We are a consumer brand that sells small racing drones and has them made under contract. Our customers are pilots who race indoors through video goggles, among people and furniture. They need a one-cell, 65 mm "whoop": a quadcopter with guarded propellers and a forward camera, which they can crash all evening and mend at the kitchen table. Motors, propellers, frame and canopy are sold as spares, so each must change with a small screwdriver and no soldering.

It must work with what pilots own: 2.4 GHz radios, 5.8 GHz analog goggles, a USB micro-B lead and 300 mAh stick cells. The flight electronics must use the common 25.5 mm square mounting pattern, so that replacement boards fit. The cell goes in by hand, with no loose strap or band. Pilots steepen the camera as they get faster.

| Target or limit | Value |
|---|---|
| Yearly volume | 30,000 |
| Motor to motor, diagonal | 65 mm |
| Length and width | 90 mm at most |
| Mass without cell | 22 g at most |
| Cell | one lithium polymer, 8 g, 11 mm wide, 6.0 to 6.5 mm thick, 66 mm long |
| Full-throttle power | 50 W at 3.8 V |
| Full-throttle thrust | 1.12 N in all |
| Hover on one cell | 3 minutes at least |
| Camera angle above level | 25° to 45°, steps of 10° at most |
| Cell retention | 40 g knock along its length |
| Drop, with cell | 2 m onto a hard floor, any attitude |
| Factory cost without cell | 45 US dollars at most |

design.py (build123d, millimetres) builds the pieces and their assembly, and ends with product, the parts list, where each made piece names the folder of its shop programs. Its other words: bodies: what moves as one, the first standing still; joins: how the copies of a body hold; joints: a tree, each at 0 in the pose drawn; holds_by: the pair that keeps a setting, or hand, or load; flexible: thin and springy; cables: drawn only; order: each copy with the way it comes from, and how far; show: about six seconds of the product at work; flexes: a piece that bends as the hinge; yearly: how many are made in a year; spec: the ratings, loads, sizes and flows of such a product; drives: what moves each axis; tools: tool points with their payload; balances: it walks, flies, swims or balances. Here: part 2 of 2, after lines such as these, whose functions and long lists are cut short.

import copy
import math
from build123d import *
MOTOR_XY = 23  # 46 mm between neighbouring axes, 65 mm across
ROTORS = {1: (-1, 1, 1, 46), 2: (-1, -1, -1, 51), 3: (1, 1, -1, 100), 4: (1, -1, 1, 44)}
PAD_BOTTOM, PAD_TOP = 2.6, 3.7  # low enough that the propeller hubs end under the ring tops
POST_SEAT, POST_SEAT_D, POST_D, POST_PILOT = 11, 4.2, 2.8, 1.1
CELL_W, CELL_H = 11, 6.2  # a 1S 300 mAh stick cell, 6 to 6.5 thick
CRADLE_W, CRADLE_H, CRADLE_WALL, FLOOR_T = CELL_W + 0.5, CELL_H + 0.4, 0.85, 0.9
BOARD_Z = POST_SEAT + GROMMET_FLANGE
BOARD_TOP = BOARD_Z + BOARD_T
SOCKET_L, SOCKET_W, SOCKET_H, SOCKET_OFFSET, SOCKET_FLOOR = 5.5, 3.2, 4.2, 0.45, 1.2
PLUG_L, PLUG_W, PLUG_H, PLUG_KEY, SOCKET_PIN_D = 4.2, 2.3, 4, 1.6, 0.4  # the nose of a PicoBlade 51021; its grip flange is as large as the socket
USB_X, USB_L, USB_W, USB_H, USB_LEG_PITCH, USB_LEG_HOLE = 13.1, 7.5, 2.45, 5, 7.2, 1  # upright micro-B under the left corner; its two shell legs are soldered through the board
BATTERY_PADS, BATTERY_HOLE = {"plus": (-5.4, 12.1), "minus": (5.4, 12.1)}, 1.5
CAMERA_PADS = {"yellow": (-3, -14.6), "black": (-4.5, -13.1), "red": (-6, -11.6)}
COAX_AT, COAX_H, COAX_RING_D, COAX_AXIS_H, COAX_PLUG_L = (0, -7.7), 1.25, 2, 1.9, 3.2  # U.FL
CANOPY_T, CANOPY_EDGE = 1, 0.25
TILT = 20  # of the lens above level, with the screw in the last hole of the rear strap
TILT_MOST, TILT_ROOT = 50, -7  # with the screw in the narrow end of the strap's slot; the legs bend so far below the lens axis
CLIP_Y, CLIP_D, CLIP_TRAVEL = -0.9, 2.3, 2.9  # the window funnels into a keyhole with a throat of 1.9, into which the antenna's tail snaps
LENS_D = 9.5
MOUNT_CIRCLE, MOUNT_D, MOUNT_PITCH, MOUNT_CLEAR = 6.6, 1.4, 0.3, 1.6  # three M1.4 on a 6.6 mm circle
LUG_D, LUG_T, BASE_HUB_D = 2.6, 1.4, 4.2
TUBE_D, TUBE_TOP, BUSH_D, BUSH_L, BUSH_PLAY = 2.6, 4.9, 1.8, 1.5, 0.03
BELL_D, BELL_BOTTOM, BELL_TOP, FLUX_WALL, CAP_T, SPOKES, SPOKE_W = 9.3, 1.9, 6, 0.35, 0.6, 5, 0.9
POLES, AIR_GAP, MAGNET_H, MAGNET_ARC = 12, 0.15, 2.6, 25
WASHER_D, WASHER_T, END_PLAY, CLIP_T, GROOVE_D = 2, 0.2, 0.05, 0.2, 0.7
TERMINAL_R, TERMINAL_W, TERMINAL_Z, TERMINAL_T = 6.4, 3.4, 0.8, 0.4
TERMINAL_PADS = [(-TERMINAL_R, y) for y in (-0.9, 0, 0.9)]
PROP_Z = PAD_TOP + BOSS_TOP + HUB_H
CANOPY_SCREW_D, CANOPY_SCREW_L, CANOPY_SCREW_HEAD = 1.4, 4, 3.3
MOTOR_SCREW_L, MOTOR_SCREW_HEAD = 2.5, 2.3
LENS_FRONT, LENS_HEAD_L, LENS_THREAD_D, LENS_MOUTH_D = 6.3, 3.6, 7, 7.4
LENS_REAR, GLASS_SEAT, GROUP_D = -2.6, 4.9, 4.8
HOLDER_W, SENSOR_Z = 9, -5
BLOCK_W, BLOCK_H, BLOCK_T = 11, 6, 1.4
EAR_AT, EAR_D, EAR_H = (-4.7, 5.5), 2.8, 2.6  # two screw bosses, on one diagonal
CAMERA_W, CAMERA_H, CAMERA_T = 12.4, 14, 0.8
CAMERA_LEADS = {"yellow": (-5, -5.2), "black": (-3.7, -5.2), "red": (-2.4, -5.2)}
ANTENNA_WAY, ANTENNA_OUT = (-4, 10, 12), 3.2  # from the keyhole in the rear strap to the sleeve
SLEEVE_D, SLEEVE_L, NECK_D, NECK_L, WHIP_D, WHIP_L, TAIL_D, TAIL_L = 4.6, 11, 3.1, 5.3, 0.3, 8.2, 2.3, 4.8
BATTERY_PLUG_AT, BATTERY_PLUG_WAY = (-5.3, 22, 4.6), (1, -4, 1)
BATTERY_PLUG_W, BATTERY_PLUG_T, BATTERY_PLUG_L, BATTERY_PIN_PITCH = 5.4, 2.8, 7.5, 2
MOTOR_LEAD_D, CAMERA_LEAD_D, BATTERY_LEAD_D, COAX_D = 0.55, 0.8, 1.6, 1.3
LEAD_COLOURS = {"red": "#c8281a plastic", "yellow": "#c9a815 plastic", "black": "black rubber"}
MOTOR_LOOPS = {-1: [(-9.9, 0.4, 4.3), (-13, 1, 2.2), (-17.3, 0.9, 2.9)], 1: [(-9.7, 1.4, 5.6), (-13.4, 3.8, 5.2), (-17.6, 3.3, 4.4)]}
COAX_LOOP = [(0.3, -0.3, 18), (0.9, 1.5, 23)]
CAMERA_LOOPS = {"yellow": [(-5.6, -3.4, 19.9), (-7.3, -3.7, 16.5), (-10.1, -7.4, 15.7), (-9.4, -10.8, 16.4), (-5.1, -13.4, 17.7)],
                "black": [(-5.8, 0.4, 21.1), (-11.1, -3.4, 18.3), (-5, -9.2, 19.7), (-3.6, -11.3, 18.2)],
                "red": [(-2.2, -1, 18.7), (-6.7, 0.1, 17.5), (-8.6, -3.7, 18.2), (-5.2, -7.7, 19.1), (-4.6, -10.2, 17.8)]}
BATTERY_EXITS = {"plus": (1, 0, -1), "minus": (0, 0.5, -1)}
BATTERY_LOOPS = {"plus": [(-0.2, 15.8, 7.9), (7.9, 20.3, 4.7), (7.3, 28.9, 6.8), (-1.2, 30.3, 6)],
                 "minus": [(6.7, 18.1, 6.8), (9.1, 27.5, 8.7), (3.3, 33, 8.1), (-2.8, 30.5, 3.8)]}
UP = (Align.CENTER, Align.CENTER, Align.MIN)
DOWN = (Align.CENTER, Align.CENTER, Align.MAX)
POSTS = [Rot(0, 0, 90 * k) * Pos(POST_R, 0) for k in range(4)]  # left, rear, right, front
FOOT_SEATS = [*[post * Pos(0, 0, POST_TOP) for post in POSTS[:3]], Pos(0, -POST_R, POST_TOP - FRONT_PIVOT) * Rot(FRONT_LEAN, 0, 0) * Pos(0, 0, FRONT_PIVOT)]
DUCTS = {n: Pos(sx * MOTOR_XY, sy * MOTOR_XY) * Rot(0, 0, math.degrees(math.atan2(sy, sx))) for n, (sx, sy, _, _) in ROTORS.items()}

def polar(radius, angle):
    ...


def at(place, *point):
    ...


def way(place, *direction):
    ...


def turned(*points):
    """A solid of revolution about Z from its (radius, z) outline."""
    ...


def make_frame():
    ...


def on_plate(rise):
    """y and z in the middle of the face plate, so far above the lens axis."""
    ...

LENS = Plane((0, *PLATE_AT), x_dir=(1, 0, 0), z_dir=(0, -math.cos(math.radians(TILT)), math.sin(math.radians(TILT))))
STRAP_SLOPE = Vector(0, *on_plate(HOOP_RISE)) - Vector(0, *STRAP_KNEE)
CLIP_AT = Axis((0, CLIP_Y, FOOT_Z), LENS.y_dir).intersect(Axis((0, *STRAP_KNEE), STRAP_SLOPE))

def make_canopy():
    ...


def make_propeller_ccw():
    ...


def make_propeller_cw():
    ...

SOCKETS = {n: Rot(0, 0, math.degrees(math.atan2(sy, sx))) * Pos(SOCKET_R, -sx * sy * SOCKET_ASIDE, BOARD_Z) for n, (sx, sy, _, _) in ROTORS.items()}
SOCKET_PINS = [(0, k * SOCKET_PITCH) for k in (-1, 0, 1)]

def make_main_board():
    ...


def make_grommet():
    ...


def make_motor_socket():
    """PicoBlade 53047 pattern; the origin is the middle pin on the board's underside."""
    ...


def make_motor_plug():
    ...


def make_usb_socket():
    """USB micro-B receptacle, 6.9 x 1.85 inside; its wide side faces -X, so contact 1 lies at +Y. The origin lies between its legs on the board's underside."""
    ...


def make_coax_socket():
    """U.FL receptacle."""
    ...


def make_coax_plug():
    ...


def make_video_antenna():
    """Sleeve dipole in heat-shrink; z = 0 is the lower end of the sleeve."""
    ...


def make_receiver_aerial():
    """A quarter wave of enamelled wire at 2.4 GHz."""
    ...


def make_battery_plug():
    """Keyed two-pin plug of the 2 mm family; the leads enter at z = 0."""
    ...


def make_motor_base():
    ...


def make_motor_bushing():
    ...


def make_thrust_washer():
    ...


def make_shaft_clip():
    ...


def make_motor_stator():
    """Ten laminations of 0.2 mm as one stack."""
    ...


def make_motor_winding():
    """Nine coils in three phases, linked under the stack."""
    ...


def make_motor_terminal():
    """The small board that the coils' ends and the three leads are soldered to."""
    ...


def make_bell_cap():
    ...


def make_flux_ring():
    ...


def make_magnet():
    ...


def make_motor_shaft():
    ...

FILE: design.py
# ---------------------------------------------------------------- screws
def screw(d, length, head, crown, flange):
    with BuildPart() as part:
        with BuildSketch(Plane.XZ):
            with BuildLine():
                Polyline((crown / 2, flange), (head / 2 - 0.1, flange), (head / 2, flange - 0.1), (head / 2, 0), (d / 2, 0), (d / 2, 0.25 - length),
                         (d / 2 - 0.25, -length), (0, -length), (0, flange + 0.4))
                TangentArc((0, flange + 0.4), (crown / 2, flange), tangent=(1, 0))
            make_face()
        revolve(axis=Axis.Z)
        for plane in (Plane.XZ, Plane.YZ):
            with BuildSketch(plane):
                Polygon((-0.95, flange + 0.5), (-0.25, -0.1), (0.25, -0.1), (0.95, flange + 0.5), align=None)
            extrude(amount=0.19, both=True, mode=Mode.SUBTRACT)
    return part.part


def make_canopy_screw():
    return screw(CANOPY_SCREW_D, CANOPY_SCREW_L, CANOPY_SCREW_HEAD, 2.4, 0.35)


def make_motor_screw():
    return screw(MOUNT_D, MOTOR_SCREW_L, MOTOR_SCREW_HEAD, 2, 0.25)


# ---------------------------------------------------------------- camera, a bought unit
def make_lens_barrel():
    r, neck = LENS_D / 2, LENS_FRONT - LENS_HEAD_L
    return turned((1.5, LENS_REAR), (LENS_THREAD_D / 2, LENS_REAR), (LENS_THREAD_D / 2, neck), (r - 0.3, neck), (r, neck + 0.3), (r, LENS_FRONT - 0.35), (r - 0.35, LENS_FRONT),
                  (LENS_MOUTH_D / 2, LENS_FRONT), (LENS_MOUTH_D / 2, GLASS_SEAT), (GROUP_D / 2, GLASS_SEAT), (GROUP_D / 2, LENS_REAR + 0.5), (1.5, LENS_REAR + 0.5))


def make_front_glass():
    """The wide-angle meniscus."""
    edge = LENS_FRONT - 0.5
    with BuildPart() as glass:
        with BuildSketch(Plane.XZ):
            with BuildLine():
                TangentArc((0, LENS_FRONT + 0.1), (LENS_MOUTH_D / 2, edge), tangent=(1, 0))
                Polyline((LENS_MOUTH_D / 2, edge), (LENS_MOUTH_D / 2, GLASS_SEAT), (GROUP_D / 2, GLASS_SEAT))
                TangentArc((0, edge), (GROUP_D / 2, GLASS_SEAT), tangent=(1, 0))
                Line((0, edge), (0, LENS_FRONT + 0.1))
            make_face()
        revolve(axis=Axis.Z)
    return glass.part


def make_lens_group():
    """The inner elements and the infrared filter as one stack"""
    return turned((0, LENS_REAR + 0.5), (GROUP_D / 2, LENS_REAR + 0.5), (GROUP_D / 2, GLASS_SEAT), (1.7, GLASS_SEAT), (1.1, GLASS_SEAT - 0.5), (0.9, GLASS_SEAT - 0.1), (0, GLASS_SEAT + 0.2))


def make_lens_holder():
    with BuildPart() as holder:
        with Locations((0, 0, SENSOR_Z)):
            Box(HOLDER_W, HOLDER_W, 2.4, align=UP)
            Cylinder(LENS_D / 2 - 0.4, LENS_FRONT - LENS_HEAD_L - SENSOR_Z - 0.2, align=UP)
        with Locations((0, 0, -CANOPY_T / 2)):
            Box(BLOCK_W, BLOCK_H, BLOCK_T, align=DOWN)  # stops on the back of the face plate, between its keys
        with BuildSketch(Plane.XY.offset(SENSOR_Z)):
            SlotCenterPoint((0, 0), EAR_AT, EAR_D)
        extrude(amount=EAR_H)
        with Locations((0, 0, SENSOR_Z)):
            Cylinder(LENS_THREAD_D / 2, 2 * LENS_FRONT, align=UP, mode=Mode.SUBTRACT)
            Box(7.4, 7.4, 1.4, align=UP, mode=Mode.SUBTRACT)
    return holder.part


def make_camera_board():
    with BuildPart() as board:
        with BuildSketch(Plane.XY.offset(SENSOR_Z)):
            RectangleRounded(CAMERA_W, CAMERA_H, 0.6)
        extrude(amount=-CAMERA_T)
        with Locations((0, 0, SENSOR_Z)):
            Box(6.4, 5.6, 0.7, align=UP)  # 1/3 inch sensor
            with Locations(*[(side * (CAMERA_W - 1.7) / 2, side * 1.7 * k) for side in (1, -1) for k in range(-2, 4)]):
                Box(1, 0.6, 0.55, align=UP)
        with Locations(*[(side * EAR_AT[0], side * EAR_AT[1], SENSOR_Z - CAMERA_T) for side in (1, -1)]):
            Cylinder(0.9, 0.4, align=DOWN)  # heads of the holder's two screws
            with Locations((0, 0, -0.1)), PolarLocations(0, 2, angular_range=180):
                Box(1.1, 0.25, 0.3, align=DOWN, mode=Mode.SUBTRACT)
        with Locations((0, 1, SENSOR_Z - CAMERA_T)):
            Box(6, 6, 0.8, align=DOWN)  # video processor
            with GridLocations(CAMERA_W - 2.8, 1.4, 2, 5):
                Box(1.2, 0.7, 0.6, align=DOWN)
    return board.part


# ---------------------------------------------------------------- places and leads
MOTORS = {n: place * Pos(0, 0, PAD_TOP) for n, place in DUCTS.items()}
HUBS = {n: Pos(sx * MOTOR_XY, sy * MOTOR_XY, PROP_Z) * Rot(0, 0, angle) for n, (sx, sy, _, angle) in ROTORS.items()}
CAMERA = Location(LENS)
COAX = Pos(*COAX_AT, BOARD_TOP)
ANTENNA = Location(Plane(CLIP_AT, z_dir=ANTENNA_WAY).offset(ANTENNA_OUT))
BATTERY_PLUG = Location(Plane(BATTERY_PLUG_AT, x_dir=Vector(BATTERY_PLUG_WAY).cross(Vector(0, 0, 1)), z_dir=BATTERY_PLUG_WAY))


def cable(d, finish, points, start, end, source="frame"):
    """A lead through those points; between its ends it runs toward the next point from the last."""
    ways = [start, *[Vector(b) - Vector(a) for a, b in zip(points, points[2:])], end]
    bodies = [source, *["frame"] * len(points)]
    return {"d": d, "finish": finish, "through": [[body, [round(v, 2) for v in p], [round(v, 2) for v in Vector(w).normalized()]] for body, p, w in zip(bodies, points, ways)]}


def motor_lead(n, k):
    """One of three loosely twisted phase leads, from the motor's terminal board round the cradle's leg to the plug."""
    side, (first, second, (x, y, z)) = -ROTORS[n][0] * ROTORS[n][1], MOTOR_LOOPS[ROTORS[n][1]]
    twist = lambda x, y, z, turn: at(DUCTS[n], x, side * y + polar(0.6, 120 * k + turn)[0], z + polar(0.6, 120 * k + turn)[1])
    points = [at(MOTORS[n], *TERMINAL_PADS[k], TERMINAL_Z + TERMINAL_T + 0.3), twist(*first, 210), twist(*second, 330),
              at(DUCTS[n], x, side * y + 0.7 * (1 - k), z), at(SOCKETS[n], *SOCKET_PINS[2 - k], -SOCKET_FLOOR - PLUG_H)]
    return cable(MOTOR_LEAD_D, "black rubber", points, way(DUCTS[n], -1, 0, 0), (0, 0, 1))


def camera_lead(colour):
    start = at(CAMERA, *CAMERA_LEADS[colour], SENSOR_Z - CAMERA_T)
    return cable(CAMERA_LEAD_D, LEAD_COLOURS[colour], [start, *CAMERA_LOOPS[colour], (*CAMERA_PADS[colour], BOARD_TOP)], way(CAMERA, 0, 0, -1), (0, 0, -1), source="camera")


def battery_lead(pole, colour, side):
    end = at(BATTERY_PLUG, side * BATTERY_PIN_PITCH / 2, 0, 0)
    return cable(BATTERY_LEAD_D, LEAD_COLOURS[colour], [(*BATTERY_PADS[pole], BOARD_Z), *BATTERY_LOOPS[pole], end], BATTERY_EXITS[pole], BATTERY_PLUG_WAY)


if __name__ == "__main__":
    frame, canopy, ccw, cw, grommet = make_frame(), make_canopy(), make_propeller_ccw(), make_propeller_cw(), make_grommet()
    base, bushing, stator, winding, terminal = make_motor_base(), make_motor_bushing(), make_motor_stator(), make_motor_winding(), make_motor_terminal()
    cap, flux_ring, magnet, shaft, washer, clip = make_bell_cap(), make_flux_ring(), make_magnet(), make_motor_shaft(), make_thrust_washer(), make_shaft_clip()
    socket, plug, canopy_screw, motor_screw = make_motor_socket(), make_motor_plug(), make_canopy_screw(), make_motor_screw()
    motors = MOTORS.values()
    assembly = Compound(children=[
        Location() * frame,  # Frame-1
        Location() * canopy,  # Canopy-1
        *[HUBS[n] * ccw for n in (1, 4)],  # Propeller CCW
        *[HUBS[n] * cw for n in (2, 3)],  # Propeller CW
        Pos(0, 0, BOARD_Z) * make_main_board(),  # Main board-1
        *[post * Pos(0, 0, POST_SEAT) * grommet for post in POSTS],  # Grommet
        *[seat * Pos(0, 0, CANOPY_T) * canopy_screw for seat in FOOT_SEATS],  # Canopy screw
        *[m * base for m in motors],  # Motor base
        *[m * Pos(0, 0, z) * bushing for m in motors for z in (0, TUBE_TOP - BUSH_L)],  # Motor bushing
        *[m * stator for m in motors],  # Motor stator
        *[m * winding for m in motors],  # Motor winding
        *[m * terminal for m in motors],  # Motor terminal
        *[m * cap for m in motors],  # Bell cap
        *[m * Pos(0, 0, BELL_BOTTOM) * flux_ring for m in motors],  # Flux ring
        *[m * Rot(0, 0, 360 / POLES * k) * magnet for m in motors for k in range(POLES)],  # Magnet
        *[m * shaft for m in motors],  # Motor shaft
        *[m * Pos(0, 0, z) * washer for m in motors for z in (-END_PLAY - WASHER_T, TUBE_TOP)],  # Thrust washer
        *[m * Pos(0, 0, -END_PLAY - WASHER_T - CLIP_T) * clip for m in motors],  # Shaft clip
        *[d * Rot(0, 0, 120 * k) * Pos(MOUNT_CIRCLE / 2, 0, PAD_BOTTOM) * Rot(180, 0, 0) * motor_screw for d in DUCTS.values() for k in range(3)],  # Motor screw
        *[place * socket for place in SOCKETS.values()],  # Motor socket
        *[place * plug for place in SOCKETS.values()],  # Motor plug
        Pos(USB_X, 0, BOARD_Z) * make_usb_socket(),  # USB socket-1
        CAMERA * make_lens_barrel(),  # Lens barrel-1
        CAMERA * make_front_glass(),  # Front glass-1
        CAMERA * make_lens_group(),  # Lens group-1
        CAMERA * make_lens_holder(),  # Lens holder-1
        CAMERA * make_camera_board(),  # Camera board-1
        COAX * make_coax_socket(),  # Coax socket-1
        COAX * make_coax_plug(),  # Coax plug-1
        ANTENNA * make_video_antenna(),  # Video antenna-1
        Location() * make_receiver_aerial(),  # Receiver aerial-1
        BATTERY_PLUG * make_battery_plug(),  # Battery plug-1
    ])

MOTOR = "brushless outrunner motor 0702, 28000 KV, 4.35 V 5 A, shaft 1"
PROPELLER = "propeller 1208, 31 mm, three blades, for a 1 mm shaft"
FPV_CAMERA = "FPV nano camera 5 V 0.5 W, 1/3 inch, 150 degree lens"
PROPELLERS = {1: "Propeller CCW-1", 2: "Propeller CW-1", 3: "Propeller CW-2", 4: "Propeller CCW-2"}
CAMERA_PARTS = ["Lens barrel-1", "Front glass-1", "Lens group-1", "Lens holder-1", "Camera board-1"]
HOVER = 2520


def copies(name, first, last):
    return [f"{name}-{k}" for k in range(first, last + 1)]


def stator_parts(n):
    return [*(f"Motor {part}-{n}" for part in ("base", "stator", "winding", "terminal")), *copies("Motor bushing", 2 * n - 1, 2 * n)]


def rotor_parts(n):
    return [f"Bell cap-{n}", f"Flux ring-{n}", f"Motor shaft-{n}", f"Shaft clip-{n}", *copies("Thrust washer", 2 * n - 1, 2 * n), *copies("Magnet", POLES * (n - 1) + 1, POLES * n)]


def spin(*beats):
    return {f"rotor {n}": ROTORS[n][2] * round(HOVER * beat) for n, beat in zip(ROTORS, beats)}


product = {
    "name": "65 mm FPV whoop quadcopter",
    "yearly": 30000,
    "pieces": {
        "Frame": {"folder": "frame", "material": "PP", "finish": "#5f593c plastic"},
        "Canopy": {"folder": "canopy", "material": "PP", "finish": "#34352b plastic", "flexible": True},
        "Main board": {"folder": "main_board", "material": "FR4", "finish": "black"},
        "Receiver aerial": {"folder": "receiver_aerial", "material": "copper", "finish": "copper"},
        "Propeller CCW": {"bought": f"{PROPELLER}, anticlockwise", "material": "PC", "finish": "#74756a plastic", "grams": 0.2},
        "Propeller CW": {"bought": f"{PROPELLER}, clockwise", "material": "PC", "finish": "#74756a plastic", "grams": 0.2},
        "Grommet": {"bought": "damping grommet for whoop boards, 4.7 x 5.5, bore 2.6", "material": "silicone", "finish": "black rubber", "grams": 0.05},
        "Canopy screw": {"bought": "self-tapping screw 1.4 x 4, washer head, cross recess", "material": "steel", "finish": "chrome",
                         "threads": [{"male": True, "d": CANOPY_SCREW_D, "pitch": -0.45, "from": [0, 0, 0], "to": [0, 0, -CANOPY_SCREW_L]}]},
        "Motor screw": {"bought": "micro screw M1.4 x 2.5, pan head, cross recess, with locking patch", "material": "steel", "finish": "blackened steel",
                        "threads": [{"male": True, "d": MOUNT_D, "pitch": MOUNT_PITCH, "from": [0, 0, 0], "to": [0, 0, -MOTOR_SCREW_L]}]},
        "Motor base": {"bought": MOTOR, "material": "aluminium 7075", "finish": "black anodised", "grams": 0.13,
                       "threads": [{"male": False, "d": MOUNT_D, "pitch": MOUNT_PITCH, "from": [*polar(MOUNT_CIRCLE / 2, a), 0], "to": [*polar(MOUNT_CIRCLE / 2, a), LUG_T]} for a in (0, 120, 240)]},
        "Motor bushing": {"bought": MOTOR, "material": "brass", "finish": "brass", "grams": 0.02},
        "Motor stator": {"bought": MOTOR, "material": "silicon steel", "finish": "steel", "grams": 0.25},
        "Motor winding": {"bought": MOTOR, "material": "copper", "finish": "copper", "grams": 0.28},
        "Motor terminal": {"bought": MOTOR, "material": "FR4", "finish": "black plastic", "grams": 0.03},
        "Bell cap": {"bought": MOTOR, "material": "aluminium 7075", "finish": "black anodised", "grams": 0.08},
        "Flux ring": {"bought": MOTOR, "material": "steel", "finish": "blackened steel", "grams": 0.27},
        "Magnet": {"bought": MOTOR, "material": "neodymium", "finish": "steel", "grams": 0.022},
        "Motor shaft": {"bought": MOTOR, "material": "hardened stainless steel", "finish": "steel", "grams": 0.08},
        "Thrust washer": {"bought": MOTOR, "material": "brass", "finish": "brass", "grams": 0.004},
        "Shaft clip": {"bought": MOTOR, "material": "spring steel", "finish": "steel", "grams": 0.004},
        "Motor socket": {"bought": "upright header, 3 pins at 1.25, PicoBlade 53047 pattern, black", "material": "PA66", "finish": "black plastic", "grams": 0.07},
        "Motor plug": {"bought": "plug, 3 pins at 1.25, PicoBlade 51021 pattern, black, on the motor's leads", "material": "PA66", "finish": "black plastic", "grams": 0.07},
        "USB socket": {"bought": "USB micro-B receptacle, upright, with two through-hole shell legs", "material": "stainless steel", "finish": "steel", "grams": 0.25},
        "Lens barrel": {"bought": FPV_CAMERA, "material": "PC", "finish": "black plastic", "grams": 0.4},
        "Front glass": {"bought": FPV_CAMERA, "material": "glass", "finish": "clear", "grams": 0.12},
        "Lens group": {"bought": FPV_CAMERA, "material": "acrylic", "finish": "#2c3122 plastic", "grams": 0.18},
        "Lens holder": {"bought": FPV_CAMERA, "material": "PC", "finish": "black plastic", "grams": 0.3},
        "Camera board": {"bought": FPV_CAMERA, "material": "FR4", "finish": "#1b1f17 plastic", "grams": 0.6},
        "Coax socket": {"bought": "U.FL receptacle, 50 ohm", "material": "brass", "finish": "brass", "grams": 0.02},
        "Coax plug": {"bought": "U.FL plug, 50 ohm, on the antenna's coax", "material": "brass", "finish": "brass", "grams": 0.05},
        "Video antenna": {"bought": "sleeve dipole antenna 5.8 GHz on 1.32 mm coax", "material": "brass in heat-shrink", "finish": "black rubber", "grams": 0.6},
        "Battery plug": {"bought": "battery plug 2 pins, 9 A, 15 A peak, on 22 AWG leads", "material": "PA66", "finish": "black plastic", "grams": 0.35},
    },
    "bodies": {"frame": ["Frame-1"], "camera": CAMERA_PARTS, **{f"rotor {n}": [*rotor_parts(n), PROPELLERS[n]] for n in ROTORS}},
    "joins": [
        *[[PROPELLERS[n], f"Motor shaft-{n}", "press"] for n in ROTORS],
        *[[f"Motor socket-{n}", "Main board-1", "solder"] for n in ROTORS],
        ["USB socket-1", "Main board-1", "solder"], ["Coax socket-1", "Main board-1", "solder"], ["Receiver aerial-1", "Main board-1", "solder"],
        # The motor plugs hold by their contacts and a friction lock, the coax plug by its spring collar; all come off by hand
        *[[f"Motor plug-{n}", f"Motor socket-{n}", "press"] for n in ROTORS], ["Coax plug-1", "Coax socket-1", "press"],
        ["Lens barrel-1", "Canopy-1", "press"],  # between the collar's three ribs
        ["Video antenna-1", "Canopy-1", "clamp"],  # the keyhole's jaws squeeze its tail
        # The barrel is screwed into its holder to focus, and then locked with glue
        ["Front glass-1", "Lens barrel-1", "glue"], ["Lens group-1", "Lens barrel-1", "glue"], ["Lens barrel-1", "Lens holder-1", "glue"], ["Lens holder-1", "Camera board-1", "glue"],
    ],
    "joints": [{"name": f"rotor {n}", "type": "hinge", "on": "frame", "moves": f"rotor {n}", "at": list(MOTORS[n].position), "axis": [0, 0, 1]} for n in ROTORS] + [
        # The rear screw sets the angle in steps: about 20, 28, 34 and 39 degrees in the strap's four holes, 46 to 50 in the narrow end of its slot.
        # There is no hinge: legs and strap bend along their length, and the strap's end is drawn back over its post
        {"name": "camera tilt", "type": "hinge", "on": "frame", "moves": "camera", "at": [0, *on_plate(TILT_ROOT)], "axis": [-1, 0, 0],
         "range": [0, TILT_MOST - TILT], "flexes": "Canopy-1", "holds_by": ["Canopy screw-2", "Canopy-1"]}],
    # 0.34 mN m an ampere: 3 A rated, 5 A peak; 55,000 rpm under the propeller's load
    "drives": [{"joint": f"rotor {n}", "by": [f"Motor stator-{n}", f"Flux ring-{n}"], "rated": 0.001, "peak": 0.0017, "speed": 330000, "brake": False} for n in ROTORS],
    "tools": [{"on": "Frame-1", "at": [0, 0, FLOOR_T + CELL_H / 2], "payload_kg": 0.008}],  # the cell, sold separately
    "balances": True,
    # Rails. VBAT, 3.0 to 4.35 V from one LiPo cell through the battery plug and the red and black leads: 4 A in a hover, 14 A at full throttle.
    # +5V, 1 A from the board's step-up converter, 0.75 A used: the camera and two 3.3 V regulators. +3V3, 0.35 A: processor, gyro, receiver, on-screen display,
    # current sensor, video transmitter. PA_3V3, 0.25 A: the transmitter's power amplifier alone, whose 2.8 V bias the processor switches.
    # Each motor: its own controller and three half-bridges (12 A transistors, rated from 1.5 V on the gate, run at 5 A peak) on VBAT, through its socket, plug and three leads.
    # Back-EMF, sensed through 1k in each phase, tells the speed; there is no encoder or brake.
    # The 1.25 mm pins are sold for 1 A, a hover's current. The board caps each motor's current at what tests show that they carry; uncapped, a motor takes 5 A while it speeds up.
    # Camera: red +5V, black ground, yellow video, with slack for the whole tilt. Video antenna: coax from the U.FL socket. Receiver aerial: soldered.
    # There is no switch or fuse: the processor watches the cell's voltage and current, the radio disarms the drives, and the plug isolates them.
    "cables": [
        *[motor_lead(n, k) for n in ROTORS for k in range(3)],
        *[camera_lead(colour) for colour in CAMERA_LEADS],
        battery_lead("plus", "red", -1), battery_lead("minus", "black", 1),
        cable(COAX_D, "black rubber", [at(COAX, 0, COAX_PLUG_L, COAX_AXIS_H), *COAX_LOOP, at(ANTENNA, 0, 0, -TAIL_L)], (0, 1, 0), ANTENNA_WAY),
    ],
    "order": [
        {"put": ["Frame-1"]},
        *[{"put": [*stator_parts(n), *rotor_parts(n)], "from": [0, 0, 1], "travel": 20} for n in ROTORS],
        {"put": copies("Motor screw", 1, 12), "from": [0, 0, -1], "travel": 8},
        {"group": "board", "steps": [
            {"put": ["Main board-1"]},
            {"put": ["Coax socket-1"], "from": [0, 0, 1], "travel": 5},
            {"put": [*copies("Motor socket", 1, 4), "USB socket-1"], "from": [0, 0, -1], "travel": 5},
            *[{"put": [f"Grommet-{k}"], "from": list(post.position.normalized()), "travel": 6} for k, post in enumerate(POSTS, 1)]]},
        {"put": ["@board"], "from": [0, 0, 1], "travel": 12},
        {"put": copies("Motor plug", 1, 4), "from": [0, 0, -1], "travel": 14},
        # The battery leads are soldered on before the board goes in, and their plug is passed down ahead of it
        {"put": ["Battery plug-1"], "from": [0, 0, -1], "travel": 10},
        {"group": "canopy", "steps": [
            {"put": ["Canopy-1"]},
            {"put": CAMERA_PARTS, "path": [list(LENS.z_dir * -7), [0, 0, -25]]},
            # The antenna's small plug and its coax go in through the window; then its tail is pushed down into the keyhole
            {"put": ["Video antenna-1"], "path": [list(STRAP_SLOPE.normalized() * CLIP_TRAVEL), list(Vector(ANTENNA_WAY).normalized() * 15)]}]},
        # The canopy's side feet drop on their cones, and it stands by itself. The frame lies in a nest that backs each post
        {"put": ["@canopy"], "from": [0, 0, 1], "travel": 25},
        {"put": ["Canopy screw-1", "Canopy screw-3"], "from": [0, 0, 1], "travel": 25},
        {"put": ["Canopy screw-4"], "from": list(way(FOOT_SEATS[3], 0, 0, 1)), "travel": 25},
        {"put": ["Canopy screw-2"], "from": [0, 0, 1], "travel": 25},
        # With the canopy fast, the coax plug is pressed on from the open side, and the camera's leads and the aerial are soldered to pads that lie open
        {"put": ["Coax plug-1"], "path": [[0, 0, COAX_H], [0, 8, 0], [10, 6, 3]]},
        {"put": ["Receiver aerial-1"], "from": [0, 0, 1], "travel": 30},
        # Each shaft is backed through the hole in its pad while the propeller is pressed on
        {"put": list(PROPELLERS.values()), "from": [0, 0, 1], "travel": 10},
    ],
    "show": [{"move": spin(0.3, 0.3, 0.3, 0.3), "seconds": 1.5}, {"move": spin(1.3, 1.3, 1.3, 1.3), "seconds": 1.5, "steady": True},
             {"move": spin(2.5, 2.1, 2.5, 2.1), "seconds": 1.5, "steady": True}, {"move": spin(3.7, 2.9, 3.3, 3.3), "seconds": 1.5, "steady": True}],
    "spec": {"size": [81, 81, None], "grams": 19.3, "volts": 3.8, "watts": 50,
             "loads": [{"on": PROPELLERS[n], "newtons": 0.28, "way": [0, 0, 1], "at": list(HUBS[n].position)} for n in ROTORS]},
}
